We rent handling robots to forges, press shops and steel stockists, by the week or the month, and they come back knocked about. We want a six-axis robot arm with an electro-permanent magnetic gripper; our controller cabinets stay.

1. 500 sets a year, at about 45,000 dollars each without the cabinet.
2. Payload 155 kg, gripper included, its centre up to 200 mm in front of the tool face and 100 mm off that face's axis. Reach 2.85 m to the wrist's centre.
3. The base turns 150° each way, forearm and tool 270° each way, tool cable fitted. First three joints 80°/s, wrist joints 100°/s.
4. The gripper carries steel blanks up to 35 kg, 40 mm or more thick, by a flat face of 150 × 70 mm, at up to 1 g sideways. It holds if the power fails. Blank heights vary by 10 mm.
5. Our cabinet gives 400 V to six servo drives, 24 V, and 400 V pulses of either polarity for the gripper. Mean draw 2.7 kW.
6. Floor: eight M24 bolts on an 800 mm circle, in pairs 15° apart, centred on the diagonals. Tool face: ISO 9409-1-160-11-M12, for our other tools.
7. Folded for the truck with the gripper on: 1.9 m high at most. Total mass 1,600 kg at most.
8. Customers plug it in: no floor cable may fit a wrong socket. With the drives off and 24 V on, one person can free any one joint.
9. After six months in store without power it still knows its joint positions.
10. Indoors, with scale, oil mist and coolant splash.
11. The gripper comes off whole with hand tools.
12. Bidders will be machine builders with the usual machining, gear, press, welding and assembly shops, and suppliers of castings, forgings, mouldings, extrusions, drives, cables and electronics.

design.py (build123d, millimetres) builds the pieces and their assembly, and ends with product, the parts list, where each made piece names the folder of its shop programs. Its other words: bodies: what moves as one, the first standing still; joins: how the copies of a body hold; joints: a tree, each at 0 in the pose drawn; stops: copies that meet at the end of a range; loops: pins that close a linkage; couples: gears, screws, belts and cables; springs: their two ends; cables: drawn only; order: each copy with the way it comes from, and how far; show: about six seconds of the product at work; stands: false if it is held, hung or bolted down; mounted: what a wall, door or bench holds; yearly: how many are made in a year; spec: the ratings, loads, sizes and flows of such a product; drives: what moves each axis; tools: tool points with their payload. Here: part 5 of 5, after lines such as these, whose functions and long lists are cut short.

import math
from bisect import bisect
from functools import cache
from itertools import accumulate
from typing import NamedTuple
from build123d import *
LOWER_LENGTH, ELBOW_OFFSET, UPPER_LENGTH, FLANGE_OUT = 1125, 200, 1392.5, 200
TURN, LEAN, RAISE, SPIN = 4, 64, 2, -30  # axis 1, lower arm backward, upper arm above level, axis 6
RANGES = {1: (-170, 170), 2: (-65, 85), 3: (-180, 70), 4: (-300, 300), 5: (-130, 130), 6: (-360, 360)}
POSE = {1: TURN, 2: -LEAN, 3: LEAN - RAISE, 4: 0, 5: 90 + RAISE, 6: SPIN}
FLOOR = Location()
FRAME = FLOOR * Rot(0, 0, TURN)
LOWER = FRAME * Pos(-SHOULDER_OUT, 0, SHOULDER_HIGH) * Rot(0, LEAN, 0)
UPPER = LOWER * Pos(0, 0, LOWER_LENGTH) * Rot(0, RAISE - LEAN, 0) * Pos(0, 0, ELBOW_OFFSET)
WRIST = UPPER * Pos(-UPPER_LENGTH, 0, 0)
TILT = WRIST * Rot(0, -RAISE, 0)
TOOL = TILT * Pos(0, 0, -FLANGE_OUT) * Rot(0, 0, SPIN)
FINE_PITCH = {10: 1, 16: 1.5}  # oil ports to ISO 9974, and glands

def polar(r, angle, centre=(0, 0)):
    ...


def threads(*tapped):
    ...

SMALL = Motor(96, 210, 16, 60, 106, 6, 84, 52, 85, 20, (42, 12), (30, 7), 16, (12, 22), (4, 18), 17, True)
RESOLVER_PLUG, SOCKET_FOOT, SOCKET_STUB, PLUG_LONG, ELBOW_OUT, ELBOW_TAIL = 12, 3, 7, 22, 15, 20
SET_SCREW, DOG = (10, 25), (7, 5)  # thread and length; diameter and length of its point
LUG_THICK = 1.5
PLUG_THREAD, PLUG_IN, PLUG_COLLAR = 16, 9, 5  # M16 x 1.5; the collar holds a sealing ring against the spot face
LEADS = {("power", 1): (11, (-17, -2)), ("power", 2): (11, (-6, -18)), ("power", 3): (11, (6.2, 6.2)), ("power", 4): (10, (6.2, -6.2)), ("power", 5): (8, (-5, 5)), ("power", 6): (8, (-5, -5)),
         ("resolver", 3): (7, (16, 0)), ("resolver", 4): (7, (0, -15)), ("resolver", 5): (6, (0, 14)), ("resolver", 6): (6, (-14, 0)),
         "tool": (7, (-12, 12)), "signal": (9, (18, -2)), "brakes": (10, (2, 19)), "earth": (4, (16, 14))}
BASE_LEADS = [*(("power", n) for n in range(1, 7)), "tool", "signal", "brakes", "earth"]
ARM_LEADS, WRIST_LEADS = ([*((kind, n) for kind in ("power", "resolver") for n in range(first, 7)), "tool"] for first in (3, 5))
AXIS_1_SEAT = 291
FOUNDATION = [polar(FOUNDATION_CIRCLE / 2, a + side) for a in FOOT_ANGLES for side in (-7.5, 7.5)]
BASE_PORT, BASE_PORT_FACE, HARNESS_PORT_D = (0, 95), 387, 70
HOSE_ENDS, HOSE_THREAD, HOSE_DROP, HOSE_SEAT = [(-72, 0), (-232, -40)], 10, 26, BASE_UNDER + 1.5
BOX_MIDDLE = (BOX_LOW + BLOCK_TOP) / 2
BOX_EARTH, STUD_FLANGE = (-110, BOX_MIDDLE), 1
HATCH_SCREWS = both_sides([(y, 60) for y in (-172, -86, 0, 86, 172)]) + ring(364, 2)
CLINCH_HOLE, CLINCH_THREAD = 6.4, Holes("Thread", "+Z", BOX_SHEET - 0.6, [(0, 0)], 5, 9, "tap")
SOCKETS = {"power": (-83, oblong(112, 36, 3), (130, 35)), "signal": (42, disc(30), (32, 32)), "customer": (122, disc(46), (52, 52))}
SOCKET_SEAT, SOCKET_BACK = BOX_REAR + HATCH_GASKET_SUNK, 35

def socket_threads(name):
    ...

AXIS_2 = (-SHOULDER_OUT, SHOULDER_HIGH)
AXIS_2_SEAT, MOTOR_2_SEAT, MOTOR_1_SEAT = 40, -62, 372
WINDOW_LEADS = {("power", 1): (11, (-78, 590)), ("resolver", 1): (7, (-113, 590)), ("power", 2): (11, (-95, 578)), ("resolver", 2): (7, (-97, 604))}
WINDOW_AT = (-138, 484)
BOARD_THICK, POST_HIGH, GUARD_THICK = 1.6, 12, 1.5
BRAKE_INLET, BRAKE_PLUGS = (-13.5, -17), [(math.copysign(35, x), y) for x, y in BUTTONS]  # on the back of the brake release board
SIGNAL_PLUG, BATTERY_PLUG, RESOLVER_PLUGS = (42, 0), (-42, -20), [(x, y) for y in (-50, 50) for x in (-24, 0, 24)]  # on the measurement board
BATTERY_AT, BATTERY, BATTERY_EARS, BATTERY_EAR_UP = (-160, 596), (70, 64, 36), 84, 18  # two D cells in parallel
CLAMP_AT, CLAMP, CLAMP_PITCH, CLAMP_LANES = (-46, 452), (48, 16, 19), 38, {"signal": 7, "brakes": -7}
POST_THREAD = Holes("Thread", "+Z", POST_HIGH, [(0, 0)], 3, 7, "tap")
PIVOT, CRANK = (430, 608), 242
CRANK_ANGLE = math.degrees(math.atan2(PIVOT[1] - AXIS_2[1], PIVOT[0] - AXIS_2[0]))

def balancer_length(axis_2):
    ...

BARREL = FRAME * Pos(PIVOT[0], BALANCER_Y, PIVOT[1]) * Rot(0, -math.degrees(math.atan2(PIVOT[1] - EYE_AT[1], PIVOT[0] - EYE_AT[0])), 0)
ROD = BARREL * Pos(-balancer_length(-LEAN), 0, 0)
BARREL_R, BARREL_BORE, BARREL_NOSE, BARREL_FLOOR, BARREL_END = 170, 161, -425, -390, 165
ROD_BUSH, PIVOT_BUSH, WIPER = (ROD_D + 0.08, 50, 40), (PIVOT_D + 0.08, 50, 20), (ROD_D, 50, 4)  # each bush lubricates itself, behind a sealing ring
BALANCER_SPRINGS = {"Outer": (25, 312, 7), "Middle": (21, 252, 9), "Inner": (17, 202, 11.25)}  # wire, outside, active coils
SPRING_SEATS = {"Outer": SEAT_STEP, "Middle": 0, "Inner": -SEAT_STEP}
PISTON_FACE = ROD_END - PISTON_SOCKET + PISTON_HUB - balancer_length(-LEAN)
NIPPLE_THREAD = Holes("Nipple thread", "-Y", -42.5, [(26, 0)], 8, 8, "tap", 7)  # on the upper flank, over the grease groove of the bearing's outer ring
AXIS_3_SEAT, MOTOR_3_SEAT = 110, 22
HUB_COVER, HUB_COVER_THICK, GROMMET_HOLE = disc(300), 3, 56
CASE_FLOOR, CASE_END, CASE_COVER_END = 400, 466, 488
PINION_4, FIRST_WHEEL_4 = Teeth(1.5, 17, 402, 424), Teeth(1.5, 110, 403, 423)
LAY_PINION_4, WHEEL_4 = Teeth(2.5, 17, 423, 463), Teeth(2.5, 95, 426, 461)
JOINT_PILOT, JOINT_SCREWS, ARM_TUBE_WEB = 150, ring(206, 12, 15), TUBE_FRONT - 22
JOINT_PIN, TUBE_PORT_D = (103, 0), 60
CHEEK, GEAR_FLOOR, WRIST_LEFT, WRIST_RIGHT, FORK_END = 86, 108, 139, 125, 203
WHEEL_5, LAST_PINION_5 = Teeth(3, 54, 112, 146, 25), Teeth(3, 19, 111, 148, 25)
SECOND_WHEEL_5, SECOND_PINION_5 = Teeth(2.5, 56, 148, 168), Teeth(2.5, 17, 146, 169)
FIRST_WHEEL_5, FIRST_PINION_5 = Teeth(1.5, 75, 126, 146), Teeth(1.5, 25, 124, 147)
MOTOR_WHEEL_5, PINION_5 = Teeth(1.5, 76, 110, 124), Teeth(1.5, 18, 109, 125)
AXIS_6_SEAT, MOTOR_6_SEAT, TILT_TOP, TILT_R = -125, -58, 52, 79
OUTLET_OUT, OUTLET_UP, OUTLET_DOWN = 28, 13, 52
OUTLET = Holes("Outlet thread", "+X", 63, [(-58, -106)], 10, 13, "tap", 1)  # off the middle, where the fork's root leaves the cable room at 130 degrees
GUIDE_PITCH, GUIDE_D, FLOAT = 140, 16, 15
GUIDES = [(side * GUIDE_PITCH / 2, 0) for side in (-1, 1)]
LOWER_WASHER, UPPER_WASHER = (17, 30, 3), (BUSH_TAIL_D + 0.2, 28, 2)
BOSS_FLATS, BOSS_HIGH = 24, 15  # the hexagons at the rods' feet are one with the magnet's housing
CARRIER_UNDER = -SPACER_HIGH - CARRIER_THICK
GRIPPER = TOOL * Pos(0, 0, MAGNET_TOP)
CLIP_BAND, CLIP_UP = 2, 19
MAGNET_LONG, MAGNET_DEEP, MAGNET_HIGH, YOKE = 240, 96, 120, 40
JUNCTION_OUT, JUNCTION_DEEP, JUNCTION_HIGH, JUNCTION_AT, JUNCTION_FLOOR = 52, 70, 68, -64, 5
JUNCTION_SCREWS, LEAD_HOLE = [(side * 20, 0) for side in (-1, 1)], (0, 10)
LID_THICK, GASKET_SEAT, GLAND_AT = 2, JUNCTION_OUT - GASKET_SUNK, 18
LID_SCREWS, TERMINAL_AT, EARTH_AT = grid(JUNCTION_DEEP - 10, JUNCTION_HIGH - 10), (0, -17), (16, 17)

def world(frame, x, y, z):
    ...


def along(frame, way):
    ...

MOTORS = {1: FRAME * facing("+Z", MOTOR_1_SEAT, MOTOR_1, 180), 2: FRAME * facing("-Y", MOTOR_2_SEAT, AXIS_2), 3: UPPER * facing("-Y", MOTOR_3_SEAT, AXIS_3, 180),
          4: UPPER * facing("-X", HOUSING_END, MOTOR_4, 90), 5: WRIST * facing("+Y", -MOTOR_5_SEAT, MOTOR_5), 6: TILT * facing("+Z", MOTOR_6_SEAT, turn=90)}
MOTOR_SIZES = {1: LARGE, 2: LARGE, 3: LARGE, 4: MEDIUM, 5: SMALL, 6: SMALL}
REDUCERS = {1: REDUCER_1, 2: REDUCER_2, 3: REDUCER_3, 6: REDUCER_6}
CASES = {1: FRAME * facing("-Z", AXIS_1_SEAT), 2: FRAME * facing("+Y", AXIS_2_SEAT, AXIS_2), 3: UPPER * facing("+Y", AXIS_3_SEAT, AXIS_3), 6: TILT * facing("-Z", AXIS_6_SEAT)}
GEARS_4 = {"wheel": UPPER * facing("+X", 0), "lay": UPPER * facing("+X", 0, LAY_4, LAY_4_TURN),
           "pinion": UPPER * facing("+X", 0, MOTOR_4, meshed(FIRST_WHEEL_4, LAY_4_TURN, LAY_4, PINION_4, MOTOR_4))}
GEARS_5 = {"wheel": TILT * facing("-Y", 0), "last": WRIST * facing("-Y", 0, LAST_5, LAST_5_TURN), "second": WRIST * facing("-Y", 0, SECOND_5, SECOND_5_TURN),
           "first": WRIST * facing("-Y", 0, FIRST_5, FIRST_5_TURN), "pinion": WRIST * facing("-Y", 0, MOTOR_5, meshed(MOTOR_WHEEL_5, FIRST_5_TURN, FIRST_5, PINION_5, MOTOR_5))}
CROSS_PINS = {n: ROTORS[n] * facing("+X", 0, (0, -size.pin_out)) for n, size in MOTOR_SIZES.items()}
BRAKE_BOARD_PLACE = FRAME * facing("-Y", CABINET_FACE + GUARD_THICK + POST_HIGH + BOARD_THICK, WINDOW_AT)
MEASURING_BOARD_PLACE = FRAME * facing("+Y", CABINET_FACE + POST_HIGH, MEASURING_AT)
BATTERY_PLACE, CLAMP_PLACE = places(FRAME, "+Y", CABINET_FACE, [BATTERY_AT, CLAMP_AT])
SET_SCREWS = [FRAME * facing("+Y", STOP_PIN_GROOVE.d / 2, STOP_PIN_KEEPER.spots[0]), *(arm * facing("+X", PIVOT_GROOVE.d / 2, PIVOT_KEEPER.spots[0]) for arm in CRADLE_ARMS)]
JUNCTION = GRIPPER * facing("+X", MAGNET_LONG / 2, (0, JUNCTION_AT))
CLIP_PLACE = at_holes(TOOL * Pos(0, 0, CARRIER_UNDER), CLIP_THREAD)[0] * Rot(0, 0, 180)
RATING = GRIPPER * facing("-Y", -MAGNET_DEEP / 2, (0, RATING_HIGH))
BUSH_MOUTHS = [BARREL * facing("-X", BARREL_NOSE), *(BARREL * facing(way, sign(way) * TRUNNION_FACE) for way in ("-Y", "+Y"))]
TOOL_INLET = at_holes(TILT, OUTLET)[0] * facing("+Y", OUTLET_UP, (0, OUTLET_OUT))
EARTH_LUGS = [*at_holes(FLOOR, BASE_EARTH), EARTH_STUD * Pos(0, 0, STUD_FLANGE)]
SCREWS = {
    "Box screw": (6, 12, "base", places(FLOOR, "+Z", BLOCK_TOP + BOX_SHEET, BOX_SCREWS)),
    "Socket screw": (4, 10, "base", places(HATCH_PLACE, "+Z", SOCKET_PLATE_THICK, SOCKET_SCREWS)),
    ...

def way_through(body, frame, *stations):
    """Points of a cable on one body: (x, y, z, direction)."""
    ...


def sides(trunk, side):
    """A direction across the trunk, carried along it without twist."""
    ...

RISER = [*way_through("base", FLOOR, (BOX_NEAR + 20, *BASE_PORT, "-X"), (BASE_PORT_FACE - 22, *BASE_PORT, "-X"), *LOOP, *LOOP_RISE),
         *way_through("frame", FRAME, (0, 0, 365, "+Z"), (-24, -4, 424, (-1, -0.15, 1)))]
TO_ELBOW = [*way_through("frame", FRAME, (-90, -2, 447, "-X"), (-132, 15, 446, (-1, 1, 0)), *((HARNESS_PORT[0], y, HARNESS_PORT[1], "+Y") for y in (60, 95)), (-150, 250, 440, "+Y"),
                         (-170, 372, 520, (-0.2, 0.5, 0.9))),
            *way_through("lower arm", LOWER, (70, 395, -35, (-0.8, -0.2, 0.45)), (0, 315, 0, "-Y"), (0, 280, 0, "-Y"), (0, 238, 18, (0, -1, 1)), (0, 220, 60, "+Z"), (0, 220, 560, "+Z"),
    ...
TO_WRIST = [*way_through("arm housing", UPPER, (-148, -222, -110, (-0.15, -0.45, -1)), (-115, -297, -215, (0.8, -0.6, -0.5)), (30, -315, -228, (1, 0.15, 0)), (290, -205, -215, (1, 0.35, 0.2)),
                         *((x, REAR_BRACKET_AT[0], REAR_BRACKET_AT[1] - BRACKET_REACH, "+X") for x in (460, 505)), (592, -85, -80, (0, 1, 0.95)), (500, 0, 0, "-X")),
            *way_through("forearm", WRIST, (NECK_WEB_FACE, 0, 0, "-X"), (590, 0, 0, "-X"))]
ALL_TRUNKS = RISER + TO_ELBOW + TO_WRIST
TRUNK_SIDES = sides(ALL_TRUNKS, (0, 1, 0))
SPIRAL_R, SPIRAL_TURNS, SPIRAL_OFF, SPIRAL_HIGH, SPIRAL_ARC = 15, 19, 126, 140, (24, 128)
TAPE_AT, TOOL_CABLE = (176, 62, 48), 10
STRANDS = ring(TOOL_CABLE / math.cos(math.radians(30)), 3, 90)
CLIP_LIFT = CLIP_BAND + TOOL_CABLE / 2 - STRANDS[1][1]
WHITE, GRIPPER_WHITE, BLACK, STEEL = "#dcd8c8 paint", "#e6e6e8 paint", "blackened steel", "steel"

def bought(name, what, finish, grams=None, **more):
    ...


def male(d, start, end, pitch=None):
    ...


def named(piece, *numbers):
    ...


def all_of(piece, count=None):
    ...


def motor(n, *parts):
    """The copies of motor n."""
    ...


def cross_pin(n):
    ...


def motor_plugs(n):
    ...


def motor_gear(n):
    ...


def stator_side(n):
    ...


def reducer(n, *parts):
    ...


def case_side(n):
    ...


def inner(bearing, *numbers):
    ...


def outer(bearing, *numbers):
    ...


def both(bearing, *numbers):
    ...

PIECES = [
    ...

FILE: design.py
    *(bought(name, f"shim ring {size}", STEEL, material="steel") for name, size in (("Shim 90", "DIN 988 90x110x0.5"), ("Tilt shim", "90x102x0.5"), ("Upper spring washer", "DIN 988 20x28x2"))),
    bought("Foundation bolt", "socket cap screw M24x100, 8.8", BLACK, 330, material="steel"), bought("Foundation washer", "washer DIN 7989 24, 26x44x8", BLACK, 62, material="steel"),
    bought("Drain hose", "oil hose with two swivel elbows M10x1", "black rubber", 90,
           threads=[{**male(HOSE_THREAD, 0, 10, FINE_PITCH[HOSE_THREAD]), "from": [*spot, 0], "to": [*spot, 10]} for spot in HOSE_ENDS]),
    bought("Main earth lug", "ring cable lug M6", "brass", 1, material="brass"), bought("Earth nut", "ISO4032 M6", "zinc steel"),
    bought("Earth stud", "flanged weld stud M6x12", "copper", 3, material="steel", threads=[male(6, STUD_FLANGE + 12, STUD_FLANGE)]),
    bought("Clinch nut", "blind self-clinching nut M5, knurled", "zinc steel", 3, material="steel", threads=threads(CLINCH_THREAD)),
    *(bought(f"{where} grommet", f"slit rubber cable grip for a hole of {hole}, {len(leads)} cables", "black rubber", hole, material="rubber NBR") for where, hole, leads in (
        ("Box", HARNESS_PORT_D, BASE_LEADS), ("Base", HARNESS_PORT_D, BASE_LEADS), ("Frame", HARNESS_PORT_D, ARM_LEADS), ("Entry", GROMMET_HOLE, ARM_LEADS), ("Elbow", GROMMET_HOLE, ARM_LEADS),
        ("Rear", GROMMET_HOLE, WRIST_LEADS), ("Tube", TUBE_PORT_D, WRIST_LEADS))),
    bought("Window liner", "slit rubber cable grip for a window 70x60, 4 cables", "black rubber", 120, material="rubber NBR"),
    bought("Tube liner", "plastic tube 48x2, cut to length", "black plastic", 160, material="PA6"),
    bought("Button boot", "silicone boot for a push button of 7", "black rubber", material="silicone"),
    bought("Pole screw", "ISO4762 M8x75", "stainless steel", material="stainless steel 316"),
    *(bought(f"{name.capitalize()} socket", what, "zinc steel", grams, threads=threads(socket_threads(name))) for name, what, grams in (
        ("power", "keyed rectangular socket, size 24, 6 x 3 poles 690 V 40 A, earth and 24 small poles", 480), ("signal", "keyed round flange socket, 8 poles, 60 V 4 A, shielded", 70),
        ("customer", "keyed round flange socket, 3 poles, 400 V 25 A", 190))),
    bought("Stop buffer", "polyurethane stop buffer 54x24 on a steel post", "black plastic", 140),
    *(bought(name, f"{what} M16x1.5 with sealing ring", BLACK, grams, material="steel", threads=[male(PLUG_THREAD, 0, -PLUG_IN, FINE_PITCH[PLUG_THREAD])])
      for name, what, grams in (("Oil coupling", "oil quick coupling", 120), ("Screw plug", "screw plug", 50))),
    *(bought(f"Shaft seal {d}", f"rotary shaft seal {size} FKM", "black rubber", grams)
      for d, size, grams in ((90, "90x110x7", 40), (100, "100x120x12", 75), (110, "110x130x12", 85), (150, "150x180x12", 170))),
    bought("Bush seal", "sealing ring G 40x50x4 NBR", "black rubber", 5), bought("Grease nipple", "grease nipple DIN 71412 A M8", "zinc steel", 4, material="steel", threads=[male(NIPPLE_THREAD.d, 0, -5.5)]),
    bought("Retaining ring", "retaining ring DIN 472 80x2.5", BLACK, 22, material="spring steel", flexible=True),
    bought("Board post", "hexagon spacer M3x12, male and female", "brass", 2, material="brass", threads=[male(3, 0, -6), *threads(POST_THREAD)]),
    bought("Brake release button", "tactile switch for boards 12x12, 32 V 50 mA", "white plastic", 2),
    bought("Cabinet clamp", "twin cable clamp with rubber inserts, for cables of 9 and 10", "black plastic", 16, material="PA6"),
    bought("Backup battery", "lithium battery pack 3.6 V 34 Ah with protection, flanged", "black plastic", 240),
    *(bought(name, f"graphite-plugged bronze bush 40x50x{size[2]}", "bronze", 6 * size[2], material="phosphor bronze") for name, size in (("Pivot bush", PIVOT_BUSH), ("Rod bush", ROD_BUSH))),
    bought("Dowel 10", "ISO2338 10x30", STEEL), bought("Dowel 6", "ISO2338 6x20", STEEL), bought("Tool dowel", "ISO2338 12x24", STEEL),
    bought("Diamond pin 10", "diamond locating pin 10x30, hardened", STEEL, 16, material="steel"), bought("Diamond pin 6", "diamond locating pin 6x20, hardened", STEEL, 4, material="steel"),
    bought("Set screw", "set screw with dog point ISO 4028 M10x25, coated with thread lock", BLACK, 11, material="steel", threads=[male(SET_SCREW[0], DOG[1], SET_SCREW[1])]),
    bought("Rod stud", "stud M20x55, 12.9, coated with thread lock", BLACK, 120, material="steel", threads=[male(20, 0, 55)]),
    bought("Key", "parallel key DIN 6885 A 8x7x18", STEEL, 7, material="steel"), bought("Small key", "parallel key DIN 6885 A 5x5x12", STEEL, 2, material="steel"),
    bought("Core hole plug", "oval blanking plug 72x96", "black rubber", 22, material="rubber"), bought("Hand hole plug", "oval blanking plug 88x183", "black rubber", 55, material="rubber"),
    bought("Edge hole plug", "oval blanking plug 42x90", "black rubber", 14, material="rubber"), bought("Lid port plug", "square blanking plug 84x84", "black rubber", 34, material="rubber"),
    bought("Tool socket", "keyed through socket with the tool's plug, 3 poles, 400 V 25 A", WHITE, 110,
           threads=[male(10, 0, -10), {**male(SMALL.power_plug, 0, 0, 1), "from": [0, OUTLET_UP + SOCKET_STUB, OUTLET_OUT], "to": [0, OUTLET_UP, OUTLET_OUT]}]),
    bought("Tool plug", "keyed straight plug M17, 3 poles, 400 V 25 A", WHITE, 20, threads=[{**male(SMALL.power_plug, 0, SOCKET_STUB + 1, 1), "male": False}]),
    bought("Stop nut", "ISO4032 M16", BLACK), bought("Lower spring washer", "ISO7089 M16", "zinc steel"),
    bought("Alnico magnet", "Alnico 5 block 52x52x30 with a 9 hole", STEEL, 575), bought("Coil", "winding of enamelled copper wire 0.5, 480 turns, 10 ohm", "copper", 200, material="copper"),
    bought("Side magnet", "neodymium magnet N38SH 40x16x8", "nickel", 38), bought("Middle magnet", "neodymium magnet N38SH 40x16x12", "nickel", 57),
    bought("Potting", "epoxy potting resin", "black plastic", 240, material="resin"), bought("Drive rivet", "knurled drive rivet 2.5x5, hardened", "zinc steel", material="steel"),
    bought("Cable gland", "GLAND M16", "white plastic"), bought("Terminal strip", "terminal block, 2 ways, 450 V 24 A", "white plastic", 12),
    bought("Lead grommet", "rubber grommet 10 x 8 for wall 5", "black rubber", 1, material="rubber"), bought("Earth lug", "ring cable lug M3", "brass", 1, material="brass"),
    bought("Cable clip", "rubber-lined cable clip DIN 3016, 20x15", "zinc steel", 12, material="steel"), bought("Cable tape", "PVC tape, wound round the cable", "#2fb596 plastic", 2, material="PVC"),
]

# Shaft, wheel, key and the two inner rings.
GEAR_SHAFTS = {
    "axis 4 lay shaft": ["Axis 4 lay shaft-1", "Axis 4 first wheel-1", "Key-1", *inner("Lay bearing", 1, 3)],
    "axis 5 last shaft": ["Axis 5 last shaft-1", "Axis 5 second wheel-1", "Key-2", *inner("Heavy bearing", 1), *inner("Cover bearing", 1)],
    "axis 5 second shaft": ["Axis 5 second shaft-1", "Axis 5 first wheel-1", "Key-3", *inner("Lay bearing", 2, 4)],
    "axis 5 first shaft": ["Axis 5 first shaft-1", "Axis 5 motor wheel-1", "Small key-1", *inner("Roller bearing", 1, 2)],
}
CARRIER_PIN_COPIES = {2: "Diamond pin 10-3", 3: "Diamond pin 10-4", 6: "Diamond pin 6-4"}
BODIES = {
    "base": [],
    "frame": ["Frame-1", "Stop pin-1", *all_of("Set screw", 3), "Cabinet clamp-1", "Shaft seal 100-1", "Cabinet cover-1", "Cabinet gasket-1", "Window seal-1", "Button guard-1", *all_of("Button boot", 6), *all_of("Board post", 8),
              "Brake release board-1", *all_of("Brake release button", 6), "Measurement board-1", "Backup battery-1", *all_of("Cradle arm", 2), *all_of("Pivot pin", 2), "Frame grommet-1",
              "Window liner-1", *all_of("Dowel 10", 4), *named("Stop buffer", 2, 3), "Oil coupling-2", *all_of("Screw plug", 2), *case_side(1), *case_side(2), *stator_side(1), *stator_side(2)],
    "balancer barrel": ["Balancer barrel-1", "Balancer cover-1", "Balancer liner-1", *all_of("Rod bush", 2), *all_of("Pivot bush", 2), *all_of("Bush seal", 3), *(f"{which} balancer spring-1" for which in BALANCER_SPRINGS)],
    "balancer rod": ["Piston rod-1", "Piston-1", "Rod stud-1", "Rod eye-1", "Grease nipple-1", "Retaining ring-1", *outer("Rod eye bearing", 1)],
    "lower arm": ["Lower arm-1", "Crank pin-1", "Crank spacer-1", *inner("Rod eye bearing", 1), *all_of("Hub cover", 2), "Entry grommet-1", "Elbow grommet-1",
                  *all_of("Core hole plug", 2), "Edge hole plug-1", "Stop buffer-4", *reducer(2, "carrier"), *reducer(3, "carrier"), *named("Diamond pin 10", 3, 4)],
    "arm housing": ["Arm housing-1", "Gear case-1", "Gear cover-1", *all_of("Cable bracket", 2), "Entry grommet-2", "Rear grommet-1", "Dowel 10-5", "Diamond pin 10-1", "Dowel 6-1", "Diamond pin 6-1",
                    "Oil coupling-3", *named("Screw plug", 3, 4, 5), "Shaft seal 100-2", "Shaft seal 110-1", "Shaft seal 150-1", *outer("Front tube bearing", 1), *outer("Rear tube bearing", 1),
                    *outer("Lay bearing", 1, 3), *case_side(3), *stator_side(3), *stator_side(4)],
    "forearm": ["Tube shaft-1", "Tube liner-1", "Tube grommet-1", "Axis 4 wheel-1", "Arm tube-1", "Hand hole plug-1", "Wrist housing-1", "Wrist cover-1", "Cable cover-1", "Dowel 6-2",
                *named("Diamond pin 6", 2, 5), *named("Diamond pin 10", 5, 6), *all_of("Shaft seal 90", 2), *inner("Front tube bearing", 1), *inner("Rear tube bearing", 1),
                *outer("Lay bearing", 2, 4), *outer("Roller bearing", 1, 2), *outer("Heavy bearing", 1), *outer("Cover bearing", 1), *outer("Tilt bearing", 1, 2), "Shim 90-1", *stator_side(5)],
    "tilt housing": ["Tilt housing-1", "Axis 5 wheel-1", "Trunnion-1", "Tilt shim-1", "Diamond pin 6-6", "Tool socket-1", "Tool plug-1", *inner("Tilt bearing", 1, 2), *case_side(6), *stator_side(6)],
    "tool flange": ["Turning disc-1", *reducer(6, "carrier"), "Spacer-1", "Tool dowel-1", "Dowel 6-3", *named("Diamond pin 6", 3, 4), "Carrier plate-1", *all_of("Guide bush", 2),
                    *all_of("Upper spring washer", 2), "Cable clip-1", "Cable tape-1"],
    "magnet": ["Magnet housing-1", *(copy for piece in ("Guide rod", "Lower spring washer", "Float spring", "Alnico magnet", "Bobbin", "Coil", "Pole core", "Pole shoe") for copy in all_of(piece, 2)),
               *all_of("Stop nut", 4), *all_of("Side magnet", 6), "Middle magnet-1", "Potting-1", "Rating plate-1", *all_of("Drive rivet", 4), "Junction box-1", "Lid gasket-1", "Junction lid-1",
               "Cable gland-1", "Lead grommet-1", "Terminal strip-1", "Earth lug-1"],
    **{f"rotor {n}": [*motor(n, "rotor"), motor_gear(n), cross_pin(n)] for n in MOTORS},
    **GEAR_SHAFTS,
}
for screw_name, (_, _, screw_body, _) in SCREWS.items():
    BODIES[screw_body] += all_of(screw_name)

PRESSED = {
    "Base-1": ["Cable tube-1", "Diamond pin 10-2", "Base grommet-1"], "Connector box lid-1": ["Lid port plug-1"],
    "Connector box front-1": ["Box grommet-1"], "Connector box wall-1": all_of("Clinch nut", len(HATCH_SCREWS)),
    "Frame-1": ["Stop pin-1", "Shaft seal 100-1", *all_of("Dowel 10", 4), "Frame grommet-1", "Window liner-1"], "Button guard-1": all_of("Button boot", 6),
    "Cradle arm-1": ["Pivot pin-1"], "Cradle arm-2": ["Pivot pin-2"],
    "Balancer barrel-1": [*all_of("Rod bush", 2), *all_of("Pivot bush", 2), *all_of("Bush seal", 3)], "Rod eye-1": outer("Rod eye bearing", 1), "Crank pin-1": inner("Rod eye bearing", 1),
    "Lower arm-1": ["Crank pin-1", *all_of("Core hole plug", 2), "Edge hole plug-1"],
    "Hub cover-1": ["Entry grommet-1"], "Hub cover-2": ["Elbow grommet-1"], "Cable bracket-1": ["Entry grommet-2"], "Cable bracket-2": ["Rear grommet-1"],
    "Arm housing-1": [*outer("Front tube bearing", 1), *outer("Rear tube bearing", 1), "Shaft seal 150-1", "Shaft seal 110-1", "Dowel 10-5", "Diamond pin 10-1"],
    "Gear case-1": [*outer("Lay bearing", 1), "Dowel 6-1", "Diamond pin 6-1"], "Gear cover-1": [*outer("Lay bearing", 3), "Shaft seal 100-2"],
    "Tube shaft-1": [*inner("Front tube bearing", 1), *inner("Rear tube bearing", 1), "Diamond pin 10-5", "Diamond pin 6-5"],
    "Wrist housing-1": [*outer("Heavy bearing", 1), *outer("Lay bearing", 2), *outer("Roller bearing", 1), *outer("Tilt bearing", 1, 2), *all_of("Shaft seal 90", 2),
                        "Dowel 6-2", "Diamond pin 6-2", "Diamond pin 10-6", "Tube grommet-1"],
    "Wrist cover-1": outer("Cover bearing", 1) + outer("Lay bearing", 4) + outer("Roller bearing", 2),
    **{shaft: [wheel, *rings] for shaft, wheel, _, *rings in GEAR_SHAFTS.values()},
    "Tilt housing-1": ["Diamond pin 6-6"],
    **{seat: [cross_pin(n)] for n in MOTORS for seat in (*motor(n, "rotor"), motor_gear(n))},
    **{reducer(n, "carrier")[0]: [pin] for n, pin in CARRIER_PIN_COPIES.items()},
    "Junction box-1": ["Lead grommet-1"], "Spacer-1": ["Tool dowel-1", "Dowel 6-3", "Diamond pin 6-3"], "Carrier plate-1": all_of("Guide bush", 2), "Magnet housing-1": all_of("Drive rivet", 4),
}
# Joint faces that hold oil, and the junction box on the magnet, close on anaerobic flange sealant, which also rings their screw holes; it isn't listed
# Lip seals are drawn as they sit, with the lip on the shaft
JOINS = [
    *([part, seat, "press"] for seat, parts in PRESSED.items() for part in parts),
    ["Hand hole plug-1", "Arm tube-1", "snap"], ["Tube liner-1", "Tube shaft-1", "glue"], ["Window seal-1", "Button guard-1", "glue"],
    *([f"Connector box {a}-1", f"Connector box {b}-1", "weld"] for a, b in (("wall", "lid"), ("wall", "floor"), ("wall", "front"), ("front", "lid"), ("front", "floor"))),  # unbroken seams
    ["Earth stud-1", "Connector box front-1", "weld"], ["Socket plate gasket-1", "Socket plate-1", "glue"],
    *([button, "Brake release board-1", "solder"] for button in all_of("Brake release button", 6)),
    *([f"Side magnet-{k}", f"Pole core-{core}", "glue"] for k, core in enumerate((1, 1, 2, 2, 1, 2), 1)),
    ["Middle magnet-1", "Pole core-1", "glue"], ["Potting-1", "Magnet housing-1", "glue"],  # the poured resin is what glues it and the bobbins
    *(join for k in (1, 2) for join in ([f"Bobbin-{k}", "Magnet housing-1", "glue"], [f"Coil-{k}", f"Bobbin-{k}", "linked"])),
]


def hinge(name, on, moves, place, way="+Z", **more):
    return {"name": name, "type": "hinge", "on": on, "moves": moves, "at": place.position, "axis": along(place, way), **more}


def axis(n, on, moves, place, way):
    return hinge(f"axis {n}", on, moves, place, way, range=[end - POSE[n] for end in RANGES[n]])


def meshing(follows, drive, follower, driver, copies_):
    return {"follows": follows, "drive": drive, "ratio": -driver.count / follower.count, "between": named(copies_[0], 1) + named(copies_[1], 1)}


BARREL_SWING = [math.degrees(math.atan2(PIVOT[1] - z, PIVOT[0] - x)) for x, z in (polar(CRANK, CRANK_ANGLE + a, AXIS_2) for a in (-LEAN, RANGES[2][0], 72))]

JOINTS = [
    axis(1, "base", "frame", Pos(0, 0, AXIS_1_SEAT), "+Z"),
    axis(2, "frame", "lower arm", LOWER * Pos(0, AXIS_2_SEAT, 0), "-Y"),
    axis(3, "lower arm", "arm housing", LOWER * Pos(0, AXIS_3_SEAT, LOWER_LENGTH), "-Y"),
    axis(4, "arm housing", "forearm", UPPER, "+X"),
    axis(5, "forearm", "tilt housing", WRIST, "-Y"),
    axis(6, "tilt housing", "tool flange", TILT * Pos(0, 0, AXIS_6_SEAT), "+Z"),
    {"name": "float", "type": "slide", "on": "tool flange", "moves": "magnet", "at": world(TOOL, 0, 0, CARRIER_UNDER), "axis": along(TOOL, "+Z"), "range": [0, FLOAT]},
    hinge("balancer swing", "frame", "balancer barrel", BARREL, "-Y", range=[BARREL_SWING[2] - BARREL_SWING[0] - 0.5, BARREL_SWING[1] - BARREL_SWING[0] + 0.5]),
    {"name": "balancer stroke", "type": "slide", "on": "balancer barrel", "moves": "balancer rod", "at": world(BARREL, BARREL_NOSE, 0, 0), "axis": along(BARREL, "+X"),
     "range": [balancer_length(-LEAN) - balancer_length(end) for end in (RANGES[2][1], 0)]},
    *(hinge(f"motor {n}", on, f"rotor {n}", MOTORS[n], way) for n, on, way in
      ((1, "frame", "+Z"), (2, "frame", "+Z"), (3, "arm housing", "+Z"), (4, "arm housing", "-Z"), (5, "forearm", "-Z"), (6, "tilt housing", "+Z"))),
    hinge("axis 4 lay shaft", "arm housing", "axis 4 lay shaft", GEARS_4["lay"] * Pos(0, 0, CASE_FLOOR)),
    *(hinge(name, "forearm", name, GEARS_5[key] * Pos(0, 0, GEAR_FLOOR)) for name, key in (("axis 5 last shaft", "last"), ("axis 5 second shaft", "second"), ("axis 5 first shaft", "first"))),
]
COUPLES = [
    *({"follows": f"motor {n}", "drive": f"axis {n}", "ratio": r.ratio, "between": reducer(n, "input gear", "case" if r.hollow else "carrier"), "unit": True} for n, r in REDUCERS.items()),
    meshing("axis 4 lay shaft", "axis 4", LAY_PINION_4, WHEEL_4, ("Axis 4 lay shaft", "Axis 4 wheel")),
    meshing("motor 4", "axis 4 lay shaft", PINION_4, FIRST_WHEEL_4, ("Axis 4 pinion", "Axis 4 first wheel")),
    meshing("axis 5 last shaft", "axis 5", LAST_PINION_5, WHEEL_5, ("Axis 5 last shaft", "Axis 5 wheel")),
    meshing("axis 5 second shaft", "axis 5 last shaft", SECOND_PINION_5, SECOND_WHEEL_5, ("Axis 5 second shaft", "Axis 5 second wheel")),
    meshing("axis 5 first shaft", "axis 5 second shaft", FIRST_PINION_5, FIRST_WHEEL_5, ("Axis 5 first shaft", "Axis 5 first wheel")),
    meshing("motor 5", "axis 5 first shaft", PINION_5, MOTOR_WHEEL_5, ("Axis 5 pinion", "Axis 5 motor wheel")),
]
# Axis 2 is rated without its balancer, which leaves it under 4.8 kN m to hold with the full payload; the reducers set the peaks of axes 2, 3 and 6.
RATINGS = {1: (4300, 11000, 100), 2: (4800, 12500, 90), 3: (4800, 12000, 90), 4: (927, 1850, 170), 5: (927, 1850, 120), 6: (410, 1000, 190)}  # N m rated and peak, degrees a second


def put(what, frame=None, way=None, travel=60):
    """A step of assembly: a screw's name stands for all its copies."""
    names = (all_of(what) if what in SCREWS else [what]) if isinstance(what, str) else what
    return {"put": names, **({"from": along(frame, way), "travel": travel} if way else {})}


def fasten(name, *numbers):
    _, length, _, spots = SCREWS[name]
    return put(named(name, *numbers) if numbers else name, spots[numbers[0] - 1 if numbers else 0], "+Z", length + 2)


def group(name, *steps):
    return {"group": name, "steps": list(steps)}


def drive(n, travel):
    """The gear is pinned to its motor on the bench, and goes in with it."""
    return [group(f"drive {n}", put(motor(n)), put(motor_gear(n), MOTORS[n], "-Z", 40), put(cross_pin(n), CROSS_PINS[n], "+Z", 36)), put(f"@drive {n}", MOTORS[n], "+Z", travel)]


def reduction(n, travel):
    """The reducer goes in whole. A solid carrier gets its clocking pin first, on the bench, with its back on the anvil."""
    unit = reducer(n, "carrier") + case_side(n)
    bench = [group(f"reducer {n}", put(unit), put(CARRIER_PIN_COPIES[n], CASES[n], "+Z", 20))] if n in CARRIER_PIN_COPIES else []
    return [*bench, put(f"@reducer {n}" if bench else unit, CASES[n], "+Z", travel), fasten(f"Axis {n} case screw")]


def keyed(name, place, way):
    """On the bench a gear shaft gets its key, its wheel from that way, and both inner rings."""
    shaft, wheel, key, lower, upper = GEAR_SHAFTS[name]
    return group(name, put(shaft), put(key, place, "+X", 10), put(wheel, place, way, 45), put(lower, place, "-Z", 20), put(upper, place, "+Z", 20))


def plugged(n, clear=None):
    """Motor n gets its two plugs; clear is the way by which they reach a hidden socket."""
    return {"put": motor_plugs(n), "path": [along(MOTORS[n], "+X") * (SOCKET_STUB + 2), *([along(MOTORS[n], clear) * 60] if clear else [])]}


ORDER = [
    put("Base-1"), put("Cable tube-1", FLOOR, "+Z", 140), put("Diamond pin 10-2", FLOOR, "+Z", 20), put("Oil coupling-1", FLOOR, "-X", 20), put("Stop buffer-1", FLOOR, "+Z"), fasten("Base buffer screw"),
    fasten("Base blanking screw"),
    group("frame", put("Frame-1"), put("Shaft seal 100-1", FRAME, "-Z", 70), *reduction(1, 100), put("Stop pin-1", FRAME, "-Z", 100), put("Set screw-1", FRAME, "+Y", 35)),
    put("@frame", FLOOR, "+Z", 220), fasten("Axis 1 carrier screw"), put("Drain hose-1", FLOOR, "-Z", 15),
    put("Screw plug-1", FRAME, "-Y", 20), put("Oil coupling-2", FRAME, "-X", 30), fasten("Frame oil screw"),
    *drive(1, 90), fasten("Motor 1 screw"), *reduction(2, 180), *drive(2, 90), fasten("Motor 2 screw"),
    put(named("Stop buffer", 2, 3), FRAME, "+Y"), fasten("Frame buffer screw"),
    put("Lower arm-1", FRAME, "+Y"), fasten("Axis 2 carrier screw"), put("Stop buffer-4", FRAME, "-Y"), fasten("Arm buffer screw"),
    group("piston", put("Piston rod-1"), put("Piston-1", ROD, "+X", 10), fasten("Piston screw with thread lock")),
    group("eye", put("Rod eye-1"), put(both("Rod eye bearing", 1), ROD, "+Y", 40), put("Retaining ring-1", ROD, "+Y", 10), put("Rod stud-1", ROD, "+X", 30), put("Grease nipple-1", ROD, "+Z", 10)),
    # A press, screwed to the cover's threads, holds the piston in until the balancer is pinned at both ends; that tool isn't drawn
    group("balancer", put("Balancer barrel-1"), put("Balancer liner-1", BARREL, "+X", 560), put("Rod bush-2", BARREL, "-X", 120),
          *(put(copy, mouth, "+Z", 50) for k, (bush, mouth) in enumerate(zip(("Rod bush-1", *all_of("Pivot bush", 2)), BUSH_MOUTHS), 1) for copy in (bush, f"Bush seal-{k}")),
          put([f"{which} balancer spring-1" for which in BALANCER_SPRINGS], BARREL, "+X", 560),
          put("@piston", BARREL, "+X", 800), put("@eye", BARREL, "-X", 40), put("Crank spacer-1", BARREL, "-Y", 20)),
    put("@balancer", BARREL, "+X", 400), put("Crank pin-1", FRAME, "+Y", 130), fasten("Crank pin screw"),
    *(step for k, way, side in ((1, "-Y", "Left"), (2, "+Y", "Right")) for step in (
        put(named("Dowel 10", 2 * k - 1, 2 * k), FRAME, way, 20), group(f"cradle {k}", put(f"Cradle arm-{k}"), put(f"Pivot pin-{k}", FRAME, way, 70), put(f"Set screw-{k + 1}", SET_SCREWS[k], "+Z", 35)),
        put(f"@cradle {k}", FRAME, way, 30), fasten(f"{side} cradle screw"))),
    put("Balancer cover-1", BARREL, "+X", 20), fasten("Balancer cover screw"),
    group("tube shaft", put("Tube shaft-1"), put("Diamond pin 10-5", UPPER, "-X", 20), put("Diamond pin 6-5", UPPER, "+X", 20)),
    group("arm housing", put("Arm housing-1"), *reduction(3, 140), *drive(3, 90), fasten("Motor 3 screw"), fasten("Housing blanking screw"), fasten("Calibration blanking screw"),
          put("Oil coupling-3", UPPER, "-Y", 20), put(both("Front tube bearing", 1), UPPER, "-X"), put("Shaft seal 150-1", UPPER, "-X", 20), put("Shaft seal 110-1", UPPER, "+X", 100),
          put("@tube shaft", UPPER, "-X", 510), put(both("Rear tube bearing", 1), UPPER, "+X", 75), put("Shim 90-1", UPPER, "+X", 40),
          put(["Dowel 10-5", "Diamond pin 10-1"], UPPER, "+X", 20), put("Cable bracket-1", UPPER, "-X", 30), fasten("Bracket screw with thread lock", 1, 2)),
    put("@arm housing", FRAME, "-Y", 80), fasten("Axis 3 carrier screw"),
    group("gear case", put("Gear case-1"), *drive(4, 60), fasten("Motor 4 screw"),
          put(outer("Lay bearing", 1), UPPER, "+X", 90), put(["Dowel 6-1", "Diamond pin 6-1"], UPPER, "+X", 20)),
    put("@gear case", UPPER, "+X", 300), fasten("Gear case screw"),
    keyed("axis 4 lay shaft", GEARS_4["lay"], "-Z"), put("@axis 4 lay shaft", UPPER, "+X", 90),
    put("Axis 4 wheel-1", UPPER, "+X", 150), fasten("Axis 4 wheel screw"), put("Tube liner-1", UPPER, "-X", 530),
    group("gear cover", put("Gear cover-1"), put([*outer("Lay bearing", 3), "Shaft seal 100-2"], UPPER, "-X", 20), put(named("Screw plug", 3, 4, 5), UPPER, "+X", 20),
          put("Cable bracket-2", UPPER, "+X", 20), fasten("Bracket screw with thread lock", 3, 4)),
    put("@gear cover", UPPER, "+X", 40), fasten("Gear cover screw"),
    put("Arm tube-1", UPPER, "-X", 40), fasten("Arm tube screw"),
    group("tilt", put("Tilt housing-1"), *reduction(6, 90), *drive(6, 170), fasten("Motor 6 screw"), *(fasten("Tilt oil screw", k) for k in (1, 2)),
          put("Tool socket-1", TILT, "+X", 20), put("Turning disc-1", TILT, "-Z", 20), fasten("Turning disc screw")),
    *(keyed(f"axis 5 {shaft} shaft", GEARS_5[shaft], way) for shaft, way in (("first", "-Z"), ("second", "-Z"), ("last", "+Z"))),
    group("wrist cover", put("Wrist cover-1"), put(PRESSED["Wrist cover-1"], WRIST, "+Y"), fasten("Wrist oil screw")),
    group("wrist", put("Wrist housing-1"), put("Diamond pin 10-6", WRIST, "+X", 20),
          *(step for k, way in ((1, "-Y"), (2, "+Y")) for step in (put(f"Shaft seal 90-{k}", WRIST, way), put(both("Tilt bearing", k), WRIST, way))),
          put([*outer("Heavy bearing", 1), *outer("Lay bearing", 2), *outer("Roller bearing", 1), "Dowel 6-2", "Diamond pin 6-2"], WRIST, "-Y", 50),
          put("@tilt", WRIST, "-X", 260), put("Diamond pin 6-6", WRIST, "-Y", 70), put("Axis 5 wheel-1", WRIST, "-Y", 65), fasten("Axis 5 wheel screw"),
          put("Tilt shim-1", WRIST, "+Y", 20), put("Trunnion-1", WRIST, "+Y"), fasten("Trunnion screw"), *drive(5, 280), fasten("Motor 5 screw with thread sealant"),
          *(put(f"@axis 5 {shaft} shaft", WRIST, "-Y", 95) for shaft in ("first", "second", "last")), put("@wrist cover", WRIST, "-Y"), fasten("Wrist cover screw")),
    put("@wrist", UPPER, "-X", 30),
    *({"put": [copy], "path": [along(UPPER, "+X") * 40, along(UPPER, (0, y, z)) * 60]} for copy, (y, z) in zip(all_of("Wrist screw"), JOINT_SCREWS)),
    # The harness is drawn in from the base, plug after plug, through the loose connector box, the ports, the loose hub covers and the brackets; the slit grommets then close round it.
    put(all_of("Hub cover", 2), FRAME, "+Y", 20), fasten("Hub cover screw"), *(plugged(n) for n in (1, 2, 3, 4)), *(plugged(n, "+Z") for n in (5, 6)),
    put("Tool plug-1", TILT, "+Z", 10), put("Window liner-1", FRAME, "+X", 45),
    put("Base grommet-1", FLOOR, "+X", 20), put(["Frame grommet-1", "Entry grommet-1", "Elbow grommet-1"], FRAME, "+Y", 20), put("Entry grommet-2", UPPER, "-X", 20), put("Rear grommet-1", UPPER, "+X", 20),
    {"put": ["Tube grommet-1"], "path": [along(UPPER, "+X") * 365, along(UPPER, "-Y") * 150]},
    put("Cable cover-1", WRIST, "+Y", 30), fasten("Cable cover screw"), put("Hand hole plug-1", UPPER, "-Y", 20), put(all_of("Core hole plug", 2), FRAME, "-Y", 20), put("Edge hole plug-1", LOWER, "-X", 20),
    group("brake board", put("Brake release board-1"), put(all_of("Brake release button", 6), BRAKE_BOARD_PLACE, "+Z", 10)),
    group("button guard", put("Button guard-1"), put(all_of("Button boot", 6), FRAME, "+Y", 10), put("Window seal-1", FRAME, "-Y", 10)),
    group("cabinet cover", put("Cabinet cover-1"), put("@button guard", FRAME, "+Y", 10), put(all_of("Board post", 8), FRAME, "+Y", 10),
          put("@brake board", FRAME, "+Y", 30), put("Measurement board-1", FRAME, "+Y", 30), put("Backup battery-1", FRAME, "+Y", 30), fasten("Board screw"), fasten("Battery screw"),
          put("Cabinet clamp-1", FRAME, "+Y", 30), fasten("Clamp screw"), put("Screw plug-2", FRAME, "-Y", 20)),
    put("Cabinet gasket-1", FRAME, "-Y", 10), put("@cabinet cover", FRAME, "-Y"), fasten("Cabinet screw"),
    # The base is on a stand that is open below until the loop is laid and the tray closes it.
    put("Main earth lug-1", FLOOR, "-Z", 10), fasten("Base earth screw"), put("Cable tray-1", FLOOR, "-Z", 15), fasten("Tray screw with thread lock"),
    *({"put": [copy], "path": [Vector(0, 0, lift), Vector(spot).normalized() * 250]}
      for piece, lift in (("Foundation washer", 10), ("Foundation bolt", 100)) for copy, spot in zip(all_of(piece, 8), FOUNDATION)),
    group("box front", put("Connector box front-1"), put("Earth stud-1", FLOOR, "+X", 20)),
    group("box wall", put("Connector box wall-1"), put(PRESSED["Connector box wall-1"], FLOOR, "-X", 10)),
    group("connector box", put("Connector box lid-1"), put("@box wall", FLOOR, "-Z", 20), put("@box front", FLOOR, "-Z", 170), put("Connector box floor-1", FLOOR, "-Z", 20)),
    put("@connector box", FLOOR, "+X", 80), fasten("Box screw"), put("Box grommet-1", FLOOR, "+X", 20), put("Lid port plug-1", FLOOR, "+Z", 20),
    put("Main earth lug-2", FLOOR, "+X", 15), put("Earth nut-1", FLOOR, "+X", 15),
    group("socket plate", put("Socket plate-1"), put("Socket plate gasket-1", FLOOR, "-X", 10), put([f"{name.capitalize()} socket-1" for name in SOCKETS], FLOOR, "-X", 40), fasten("Socket screw")),
    put("@socket plate", FLOOR, "+X", 50), fasten("Socket plate screw"),
    *(group(f"coil {k}", put(f"Bobbin-{k}"), {"put": [f"Coil-{k}"], "in_place": "wound"}) for k in (1, 2)),
    group("carrier", put("Carrier plate-1"), put(all_of("Guide bush", 2), TOOL, "+Z", 30)),
    group("spacer", put("Spacer-1"), put(["Tool dowel-1", "Dowel 6-3", "Diamond pin 6-3"], TOOL, "-Z", 30)),
    group("gripper", put("Magnet housing-1"), put(all_of("Alnico magnet", 2), GRIPPER, "-Z", 90), put("@coil 1", GRIPPER, "-Z", 90), put("@coil 2", GRIPPER, "-Z", 90),
          put(all_of("Pole core", 2), GRIPPER, "-Z"), fasten("Pole screw"), put([*all_of("Side magnet", 6), "Middle magnet-1"], GRIPPER, "-Z"), {"put": ["Potting-1"], "in_place": "poured"},
          put(all_of("Pole shoe", 2), GRIPPER, "-Z", 20), fasten("Shoe screw with thread lock"), put("Rating plate-1", RATING, "+Z", 10), put(all_of("Drive rivet", 4), RATING, "+Z", 10),
          put("Junction box-1", JUNCTION, "+Z", 20), fasten("Junction box screw"), put(["Lead grommet-1", "Terminal strip-1", "Earth lug-1"], JUNCTION, "+Z"), fasten("Terminal screw"), fasten("Earth screw"),
          put("Cable gland-1", GRIPPER, "+Z", 20), put("Lid gasket-1", JUNCTION, "+Z", 10), put("Junction lid-1", JUNCTION, "+Z", 10), fasten("Lid screw"),
          put(all_of("Guide rod", 2), GRIPPER, "+Z", 45),
          *(put(all_of(piece, 2), GRIPPER, "+Z", 140) for piece in ("Lower spring washer", "Float spring", "Upper spring washer")),
          put("@carrier", GRIPPER, "+Z", 70), *(put(named("Stop nut", k, k + 1), GRIPPER, "+Z", 40) for k in (1, 3)), put("@spacer", GRIPPER, "+Z", 45), fasten("Carrier screw with thread lock")),
    put("@gripper", TOOL, "-Z", 20), fasten("Spacer screw"), put("Cable clip-1", TOOL, "+Y", 20), fasten("Clip screw with thread lock"), {"put": ["Cable tape-1"], "in_place": "wound"},
]


def lane(trunk, offset, across_it):
    """One cable of a bundle."""
    return [(body, at + side * offset[0] + heading.cross(side) * offset[1], heading) for (body, at, heading), side in zip(trunk, across_it)]


def into_motor(n, body, k, straight=0):
    """The last run into plug k of motor n."""
    size = MOTOR_SIZES[n]
    stations = [(0, -ELBOW_TAIL - out, ELBOW_OUT, "+Y") if size.elbows else (0, 0, PLUG_LONG + out, "-Z") for out in ((straight, 0) if straight else (0,))]
    return way_through(body, MOTORS[n] * size.inlet(k), *stations)


POWER_ROW = ["earth", ("power", 1), ("power", 2), ("power", 6), ("power", 5), "brakes", ("power", 4), ("power", 3)]  # on the power socket, 13 apart


def from_socket(key):
    name = "power" if key in POWER_ROW else "customer" if key == "tool" else key
    aside = 13 * (POWER_ROW.index(key) - 3.5) if key in POWER_ROW else 0
    return way_through("base", FLOOR, (SOCKET_SEAT - SOCKET_BACK, SOCKETS[name][0] + aside, BOX_MIDDLE, "-X"))


def from_board(place, x, y, z):
    return way_through("frame", place, (x, y, z, "+Z" if z > 0 else "-Z"))


def cable(d, *runs, finish="black rubber"):
    return {"d": d, "finish": finish, "through": [list(station) for run in runs for station in run]}


TO_TILT = [*way_through("forearm", WRIST, (470, 30, 28, (-1, 0.45, 0.45)), (390, 82, 61, (-1, 0.7, 0.1)), (290, 130, 52, (-1, 0.25, -0.25)), (150, 138, 10, (-1, 0, -0.2)), (34, 140, 0, "-X"), (0, 108, 0, "-Y")),
           *way_through("tilt housing", TILT, (0, 90, 0, "-Y"), (0, 61, 30, "+Z"), (0, 63, 58, (0, 0.15, 1)))]
SMALL_LANES = {("power", 6): (4.5, 2.5), ("resolver", 6): (-4.5, 3), "tool": (0, -4.5)}


def bundled(key, first, last):
    """The lane of this cable from the first trunk to the last."""
    ends = list(accumulate(map(len, (RISER, TO_ELBOW, TO_WRIST)), initial=0))
    run = lane(ALL_TRUNKS, LEADS[key][1], TRUNK_SIDES)[ends[first]:ends[last + 1]]
    return run + lane(TO_TILT, SMALL_LANES[key], sides(TO_TILT, along(WRIST, "+Z"))) if key in SMALL_LANES else run


def frame_way(*stations):
    return way_through("frame", FRAME, *stations)


def housing_way(*stations):
    return way_through("arm housing", UPPER, *stations)


def through_window(key):
    _, (y, z) = WINDOW_LEADS[key]
    return frame_way((-88, y, z, "+X"), (-34, y, z, "+X"))


def through_clamp(key):
    return way_through("frame", CLAMP_PLACE, *((CLAMP_LANES[key], end * CLAMP[1] / 2, CLAMP[2] / 2, "-Y") for end in (1, -1)))


def spiral():
    """Four points a turn."""
    (first, last), count = SPIRAL_ARC, 4 * SPIRAL_TURNS

    def at(k):
        out, up = polar(SPIRAL_R, 180 + 90 * k)
        return Vector(*polar(SPIRAL_OFF + out, first + (last - first) * k / count), SPIRAL_HIGH + up)

    return [(*at(k), tuple(at(k + 0.01) - at(k - 0.01))) for k in range(1, count + 1)]


def bound_turn(strand):
    """A strand's way through the clip and the tape."""
    u, v = STRANDS[strand]
    return [*way_through("tool flange", CLIP_PLACE, *((end, CLIP_UP + u, CLIP_LIFT + v, "-X") for end in (8, -8))),
            *gripper_way(*((TAPE_AT[0] + u, TAPE_AT[1] + v, TAPE_AT[2] + z, "-Z") for z in (8, -8)))]


def gripper_way(*stations):
    return way_through("tool flange", GRIPPER, *stations)


OUTLET_LINE = (OUTLET.at + OUTLET_OUT, OUTLET.spots[0][0])
POWER_RISES = {1: (-135, -78, 540, "+Z"), 2: (-135, -95, 528, "+Z")}


def brake_splice(n):
    """Where the brake pair joins the power cable of motor n."""
    return frame_way(POWER_RISES[n]) if n in POWER_RISES else bundled(("power", n), 1, 1)[1:2]


def lead(key, *runs):
    """A cable of the harness, from its floor socket or, for a resolver, from the measurement board."""
    start = from_board(MEASURING_BOARD_PLACE, *RESOLVER_PLUGS[key[1] - 1], BOARD_THICK + 8) if key[0] == "resolver" else from_socket(key)
    return cable({**LEADS, **WINDOW_LEADS}[key][0], start, *runs)


# Supply rails, all from the controller cabinet through the three floor sockets:
#   motors: 3 x 400 V from six drives, to 30 A peak on axes 1 to 3 (2.5 mm2), 20 A on axis 4, 10 A on axes 5 and 6; one power cable a motor, with its earth, its brake pair
#     and the pair of its thermistor, on which the cabinet trips the drives;
#   brakes: 24 V, 6 A, from the cabinet's brake contactor through the brake release board; the stop button on the cabinet cuts the drives and this rail;
#     a standing 24 V beside it feeds six transistors, each of which frees one brake, 1 A at most, while its button is held; the cabinet fuses every rail;
#   earth: from the power socket to the connector box and on to the base, and in each power cable to its motor and that link;
#   measurement: 24 V, 0.3 A and an RS-485 line to the measurement board, which excites the six resolvers with 4 V and reads them, one screened cable each;
#     its 3.6 V battery holds the counts, and gives nothing while the 24 V is on;
#   gripper: 400 V, full-wave rectified by a thyristor controller, either way round, for 80 ms, through the tool socket to the two coils, which lie in series and opposed.
#     With their inductance the current peaks at 22 A, or 320 kA/m in the Alnico; coils at 80 C on mains 10% low still give the 240 that it needs.
#     340 J a pulse, one in 10 s at most, and no current while it holds. The stop button blocks the releasing pulse.
CABLES = [
    cable(4, from_socket("earth"), way_through("base", EARTH_LUGS[1], (-8, 4, LUG_THICK, "-Z")), finish="green plastic"),
    cable(4, way_through("base", EARTH_LUGS[1], (-8, 4, LUG_THICK, "+Z")), way_through("base", FLOOR, (470, -60, 100, "+Y")), bundled("earth", 0, 0)[:2],
          way_through("base", FLOOR, (225, 40, 95, "-X")), way_through("base", EARTH_LUGS[0], (-8, 4, LUG_THICK, "-Z")), finish="green plastic"),
    lead(("power", 1), bundled(("power", 1), 0, 0)[:-1], frame_way((-35, -40, 428, (-0.85, -0.6, 0.6)), (-105, -72, 478, (-0.7, -0.2, 0.7)), POWER_RISES[1]), through_window(("power", 1)), into_motor(1, "frame", 0)),
    lead(("resolver", 1), frame_way((-215, -135, 590, (1, 0.5, 0))), through_window(("resolver", 1)), into_motor(1, "frame", 1)),
    lead(("power", 2), bundled(("power", 2), 0, 0)[:-1], frame_way((-15, -42, 432, (-0.6, -0.85, 0.5)), (-95, -93, 468, (-0.8, -0.15, 0.55)), POWER_RISES[2]), through_window(("power", 2)),
         frame_way((6, -140, 596, (0, -1, 0.4)), (-40, -245, 655, (-0.6, -0.65, 0.55)), (-135, -312, 745, (-0.85, -0.3, 0.45))), into_motor(2, "frame", 0, 20)),
    lead(("resolver", 2), frame_way((-200, -125, 602, (1, 0.5, 0))), through_window(("resolver", 2)), frame_way((-8, -130, 630, (0, -1, 0.6)), (-55, -235, 690, (-0.55, -0.65, 0.6)), (-140, -312, 782, (-0.85, -0.3, 0.45))), into_motor(2, "frame", 1, 20)),
    lead(("power", 3), bundled(("power", 3), 0, 1), housing_way((-148, -178, -60, (-0.3, -0.15, -1)), (-160, -204, -130, (0, -0.5, -1))), into_motor(3, "arm housing", 0, 8)),
    lead(("resolver", 3), frame_way((-205, -90, 540, (0.6, 1, -0.5)), (-150, -30, 480, (0.2, 1, -0.6))), bundled(("resolver", 3), 1, 1)[2:],
         housing_way((-128, -170, -60, (-0.2, -0.1, -1)), (-142, -190, -142, (0, -0.3, -1))), into_motor(3, "arm housing", 1, 5)),
    lead(("power", 4), bundled(("power", 4), 0, 1), housing_way((-92, -235, -50, (0.3, -0.6, -0.8)), (-20, -292, -135, (0.8, -0.2, -0.6)), (84, -277, -198, (1, 0.9, -0.2))),
         into_motor(4, "arm housing", 0, 15)),
    lead(("resolver", 4), frame_way((-225, -90, 490, (0.6, 1, -0.1)), (-160, -20, 455, (0.3, 1, -0.2))), bundled(("resolver", 4), 1, 1)[2:],
         housing_way((-80, -182, -50, (0.7, -0.1, -0.7)), (20, -200, -92, (1, -0.3, -0.15)), (86, -234, -148, (0, -0.1, -1))), into_motor(4, "arm housing", 1, 15)),
    lead(("power", 5), bundled(("power", 5), 0, 2), way_through("forearm", WRIST, (470, 22, 8, (-1, 0.4, 0.1))), into_motor(5, "forearm", 0, 8)),
    lead(("resolver", 5), frame_way((-205, -95, 480, (0.6, 1, -0.1)), (-145, -20, 445, (0.2, 1, -0.1))), bundled(("resolver", 5), 1, 2)[2:],
         way_through("forearm", WRIST, (470, 22, -11, (-1, 0.4, 0))), into_motor(5, "forearm", 1, 8)),
    lead(("power", 6), bundled(("power", 6), 0, 2), into_motor(6, "tilt housing", 0)),
    lead(("resolver", 6), frame_way((-185, -100, 470, (0.5, 1, -0.2)), (-132, -25, 432, (0, 1, 0))), bundled(("resolver", 6), 1, 2)[2:], into_motor(6, "tilt housing", 1)),
    lead("signal", bundled("signal", 0, 0)[:-1], frame_way((-28, -70, 420, (-0.1, -1, 0)), (-39, -172, 408, "-Y")), through_clamp("signal"),
         frame_way((-62, -175, 508, (-0.6, 0.7, 0.45)), (-165, -128, 532, (-1, 0, 0.1))), way_through("frame", MEASURING_BOARD_PLACE, (*SIGNAL_PLUG, BOARD_THICK + 10, "-Z"))),
    lead("brakes", bundled("brakes", 0, 0)[:-1], frame_way((-42, -50, 418, (-0.4, -1, 0)), (-53, -172, 408, "-Y")), through_clamp("brakes"),
         frame_way((-66, -172, 494, (-0.45, 0.9, 0.1)), (-112, -138, 478, (-1, 0, -0.3))), way_through("frame", BRAKE_BOARD_PLACE, (*BRAKE_INLET, -12, "+Z"))),
    *(cable(4, from_board(BRAKE_BOARD_PLACE, x, y, -10), frame_way((WINDOW_AT[0] + 0.8 * x + 12, -150, WINDOW_AT[1] + 0.8 * y, "+Y")), brake_splice(n), finish="grey plastic")
      for n, (x, y) in enumerate(BRAKE_PLUGS, 1)),
    *(cable(2, way_through("frame", BATTERY_PLACE, (0, side * 6, BATTERY[2], "+Z")), frame_way((-215, -160, 600 + side * 2, "-X")),
            way_through("frame", MEASURING_BOARD_PLACE, (BATTERY_PLUG[0], BATTERY_PLUG[1] + side * 1.25, BOARD_THICK + 8, "-Z")), finish=colour)
      for side, colour in ((-1, "red plastic"), (1, "black plastic"))),
    lead("tool", bundled("tool", 0, 2), way_through("tilt housing", TILT, (35, 68, 92, "+X"), (84, 35, 40, (0.3, -0.55, -1)), (*OUTLET_LINE, -50, "-Z")),
         way_through("tilt housing", TOOL_INLET, (0, 0, PLUG_LONG, "-Z"))),
    cable(TOOL_CABLE, way_through("tilt housing", TILT, *((*OUTLET_LINE, OUTLET.spots[0][1] - OUTLET_DOWN - down, "-Z") for down in (0, 25))),
          gripper_way(*spiral(), (-78, 66, 108, (0.6, -0.45, -0.1)), (-20, 60, 108, "+X")), bound_turn(0),
          gripper_way((100, 74, 2, "-X"), (0, 66, 50, "+Z")), bound_turn(1), gripper_way((100, 60, 12, "-X"), (-10, 60, 52, "+Z")), bound_turn(2),
          way_through("magnet", GRIPPER, (196, 18, -6, (0.3, -1, 0)), (190, -22, 28, (-0.6, 0, 0.8)), (158, -10, 42, (-1, 0.4, -0.1)), (MAGNET_LONG / 2 + GLAND_AT, 0, 5, "-Z"),
                      (MAGNET_LONG / 2 + GLAND_AT, 0, -44, "-Z")), finish="#55585a rubber"),
    *(cable(2.4, way_through("magnet", JUNCTION, (side * 2, 20, GLAND_AT, "-Y"), (side * 9, TERMINAL_AT[1] + 8, JUNCTION_FLOOR + 9, "-Y")), finish=colour)
      for side, colour in ((-1, "red plastic"), (1, "blue plastic"))),
    cable(2.4, way_through("magnet", JUNCTION, (0, 20, GLAND_AT - 3, "-Y"), (EARTH_AT[0] - 8, EARTH_AT[1] + 4, JUNCTION_FLOOR + 1.5, "-Z")), finish="green plastic"),
    *(cable(2, way_through("magnet", JUNCTION, (side * 9, TERMINAL_AT[1] + 8, JUNCTION_FLOOR + 4, "+Y"), (side * 2, LEAD_HOLE[1] - 2, 0, "-Z"), (side * 2, LEAD_HOLE[1], -44, "-Z")),
            way_through("magnet", GRIPPER, *run), finish=colour)
      for side, colour, run in ((1, "blue plastic", [(70.2, 2, -54, "-X")]), (-1, "red plastic", [(72.5, -12, -54, "-Y"), (62, -36.2, -54, "-X"), (-30, -35.4, -54, "-X")]))),
    cable(1.5, way_through("magnet", GRIPPER, (14, 35, -54, "-X"), (-14, 35, -54, "-X")), finish="copper"),
]

product = {
    "name": "Six-axis industrial robot arm, 155 kg, 2.85 m, with an electro-permanent magnetic gripper",
    "yearly": 500,
    "pieces": {name: piece for entry in PIECES for name, piece in entry.items()},
    "bodies": BODIES,
    "joins": JOINS,
    "joints": JOINTS,
    "couples": COUPLES,
    "loops": [{"between": ["balancer rod", "lower arm"], "at": ROD.position, "axis": along(ROD, "-Y")}],
    "stops": [{"joint": "float", "at": 0, "between": ["Stop nut-1", "Guide bush-1"]}, {"joint": "float", "at": FLOAT, "between": ["Guide rod-1", "Spacer-1"]}],
    "springs": [
        *({"copy": f"{which} balancer spring-1", "from": ["balancer barrel", world(BARREL, BARREL_FLOOR + seat, 0, 0)], "to": ["balancer rod", world(BARREL, PISTON_FACE + seat, 0, 0)]}
          for which, seat in SPRING_SEATS.items()),
        *({"copy": f"Float spring-{k}", "from": ["magnet", world(GRIPPER, x, y, BOSS_HIGH + LOWER_WASHER[2])], "to": ["tool flange", world(TOOL, x, y, CARRIER_UNDER - UPPER_WASHER[2])]}
          for k, (x, y) in enumerate(GUIDES, 1)),
    ],
    "drives": [{"joint": f"axis {n}", "by": motor(n, "stator", "rotor"), "rated": rated, "peak": peak, "speed": speed, "brake": True} for n, (rated, peak, speed) in RATINGS.items()],
    "tools": [{"on": "Turning disc-1", "at": TOOL.position, "payload_kg": 155}],  # the arm's rating, gripper included
    "cables": CABLES,
    "order": ORDER,
    "show": [
        {"move": {"axis 1": 30, "axis 2": 105, "axis 3": -42, "axis 5": -61, "axis 6": 60}, "seconds": 1.6},
        {"move": {"float": 12}, "seconds": 0.3},
        {"move": {"float": 0, "axis 1": -15, "axis 2": 75, "axis 3": -50, "axis 5": -23, "axis 6": 120}, "seconds": 0.9},
        {"move": {"axis 1": -70, "axis 2": 105, "axis 3": -42, "axis 5": -61, "axis 6": 180}, "seconds": 1},
        {"move": {"axis 2": 70, "axis 3": -50, "axis 4": 90, "axis 5": -50}, "seconds": 0.9},
        {"move": {f"axis {n}": 0 for n in RANGES}, "seconds": 1.5},
    ],
    "stands": False,
    "mounted": ["Base-1", *all_of("Foundation bolt", 8)],  # the bolts go into the foundation's plate
    "spec": {"grams": 1220000 + 27000, "volts": 400, "watts": 2700},
}
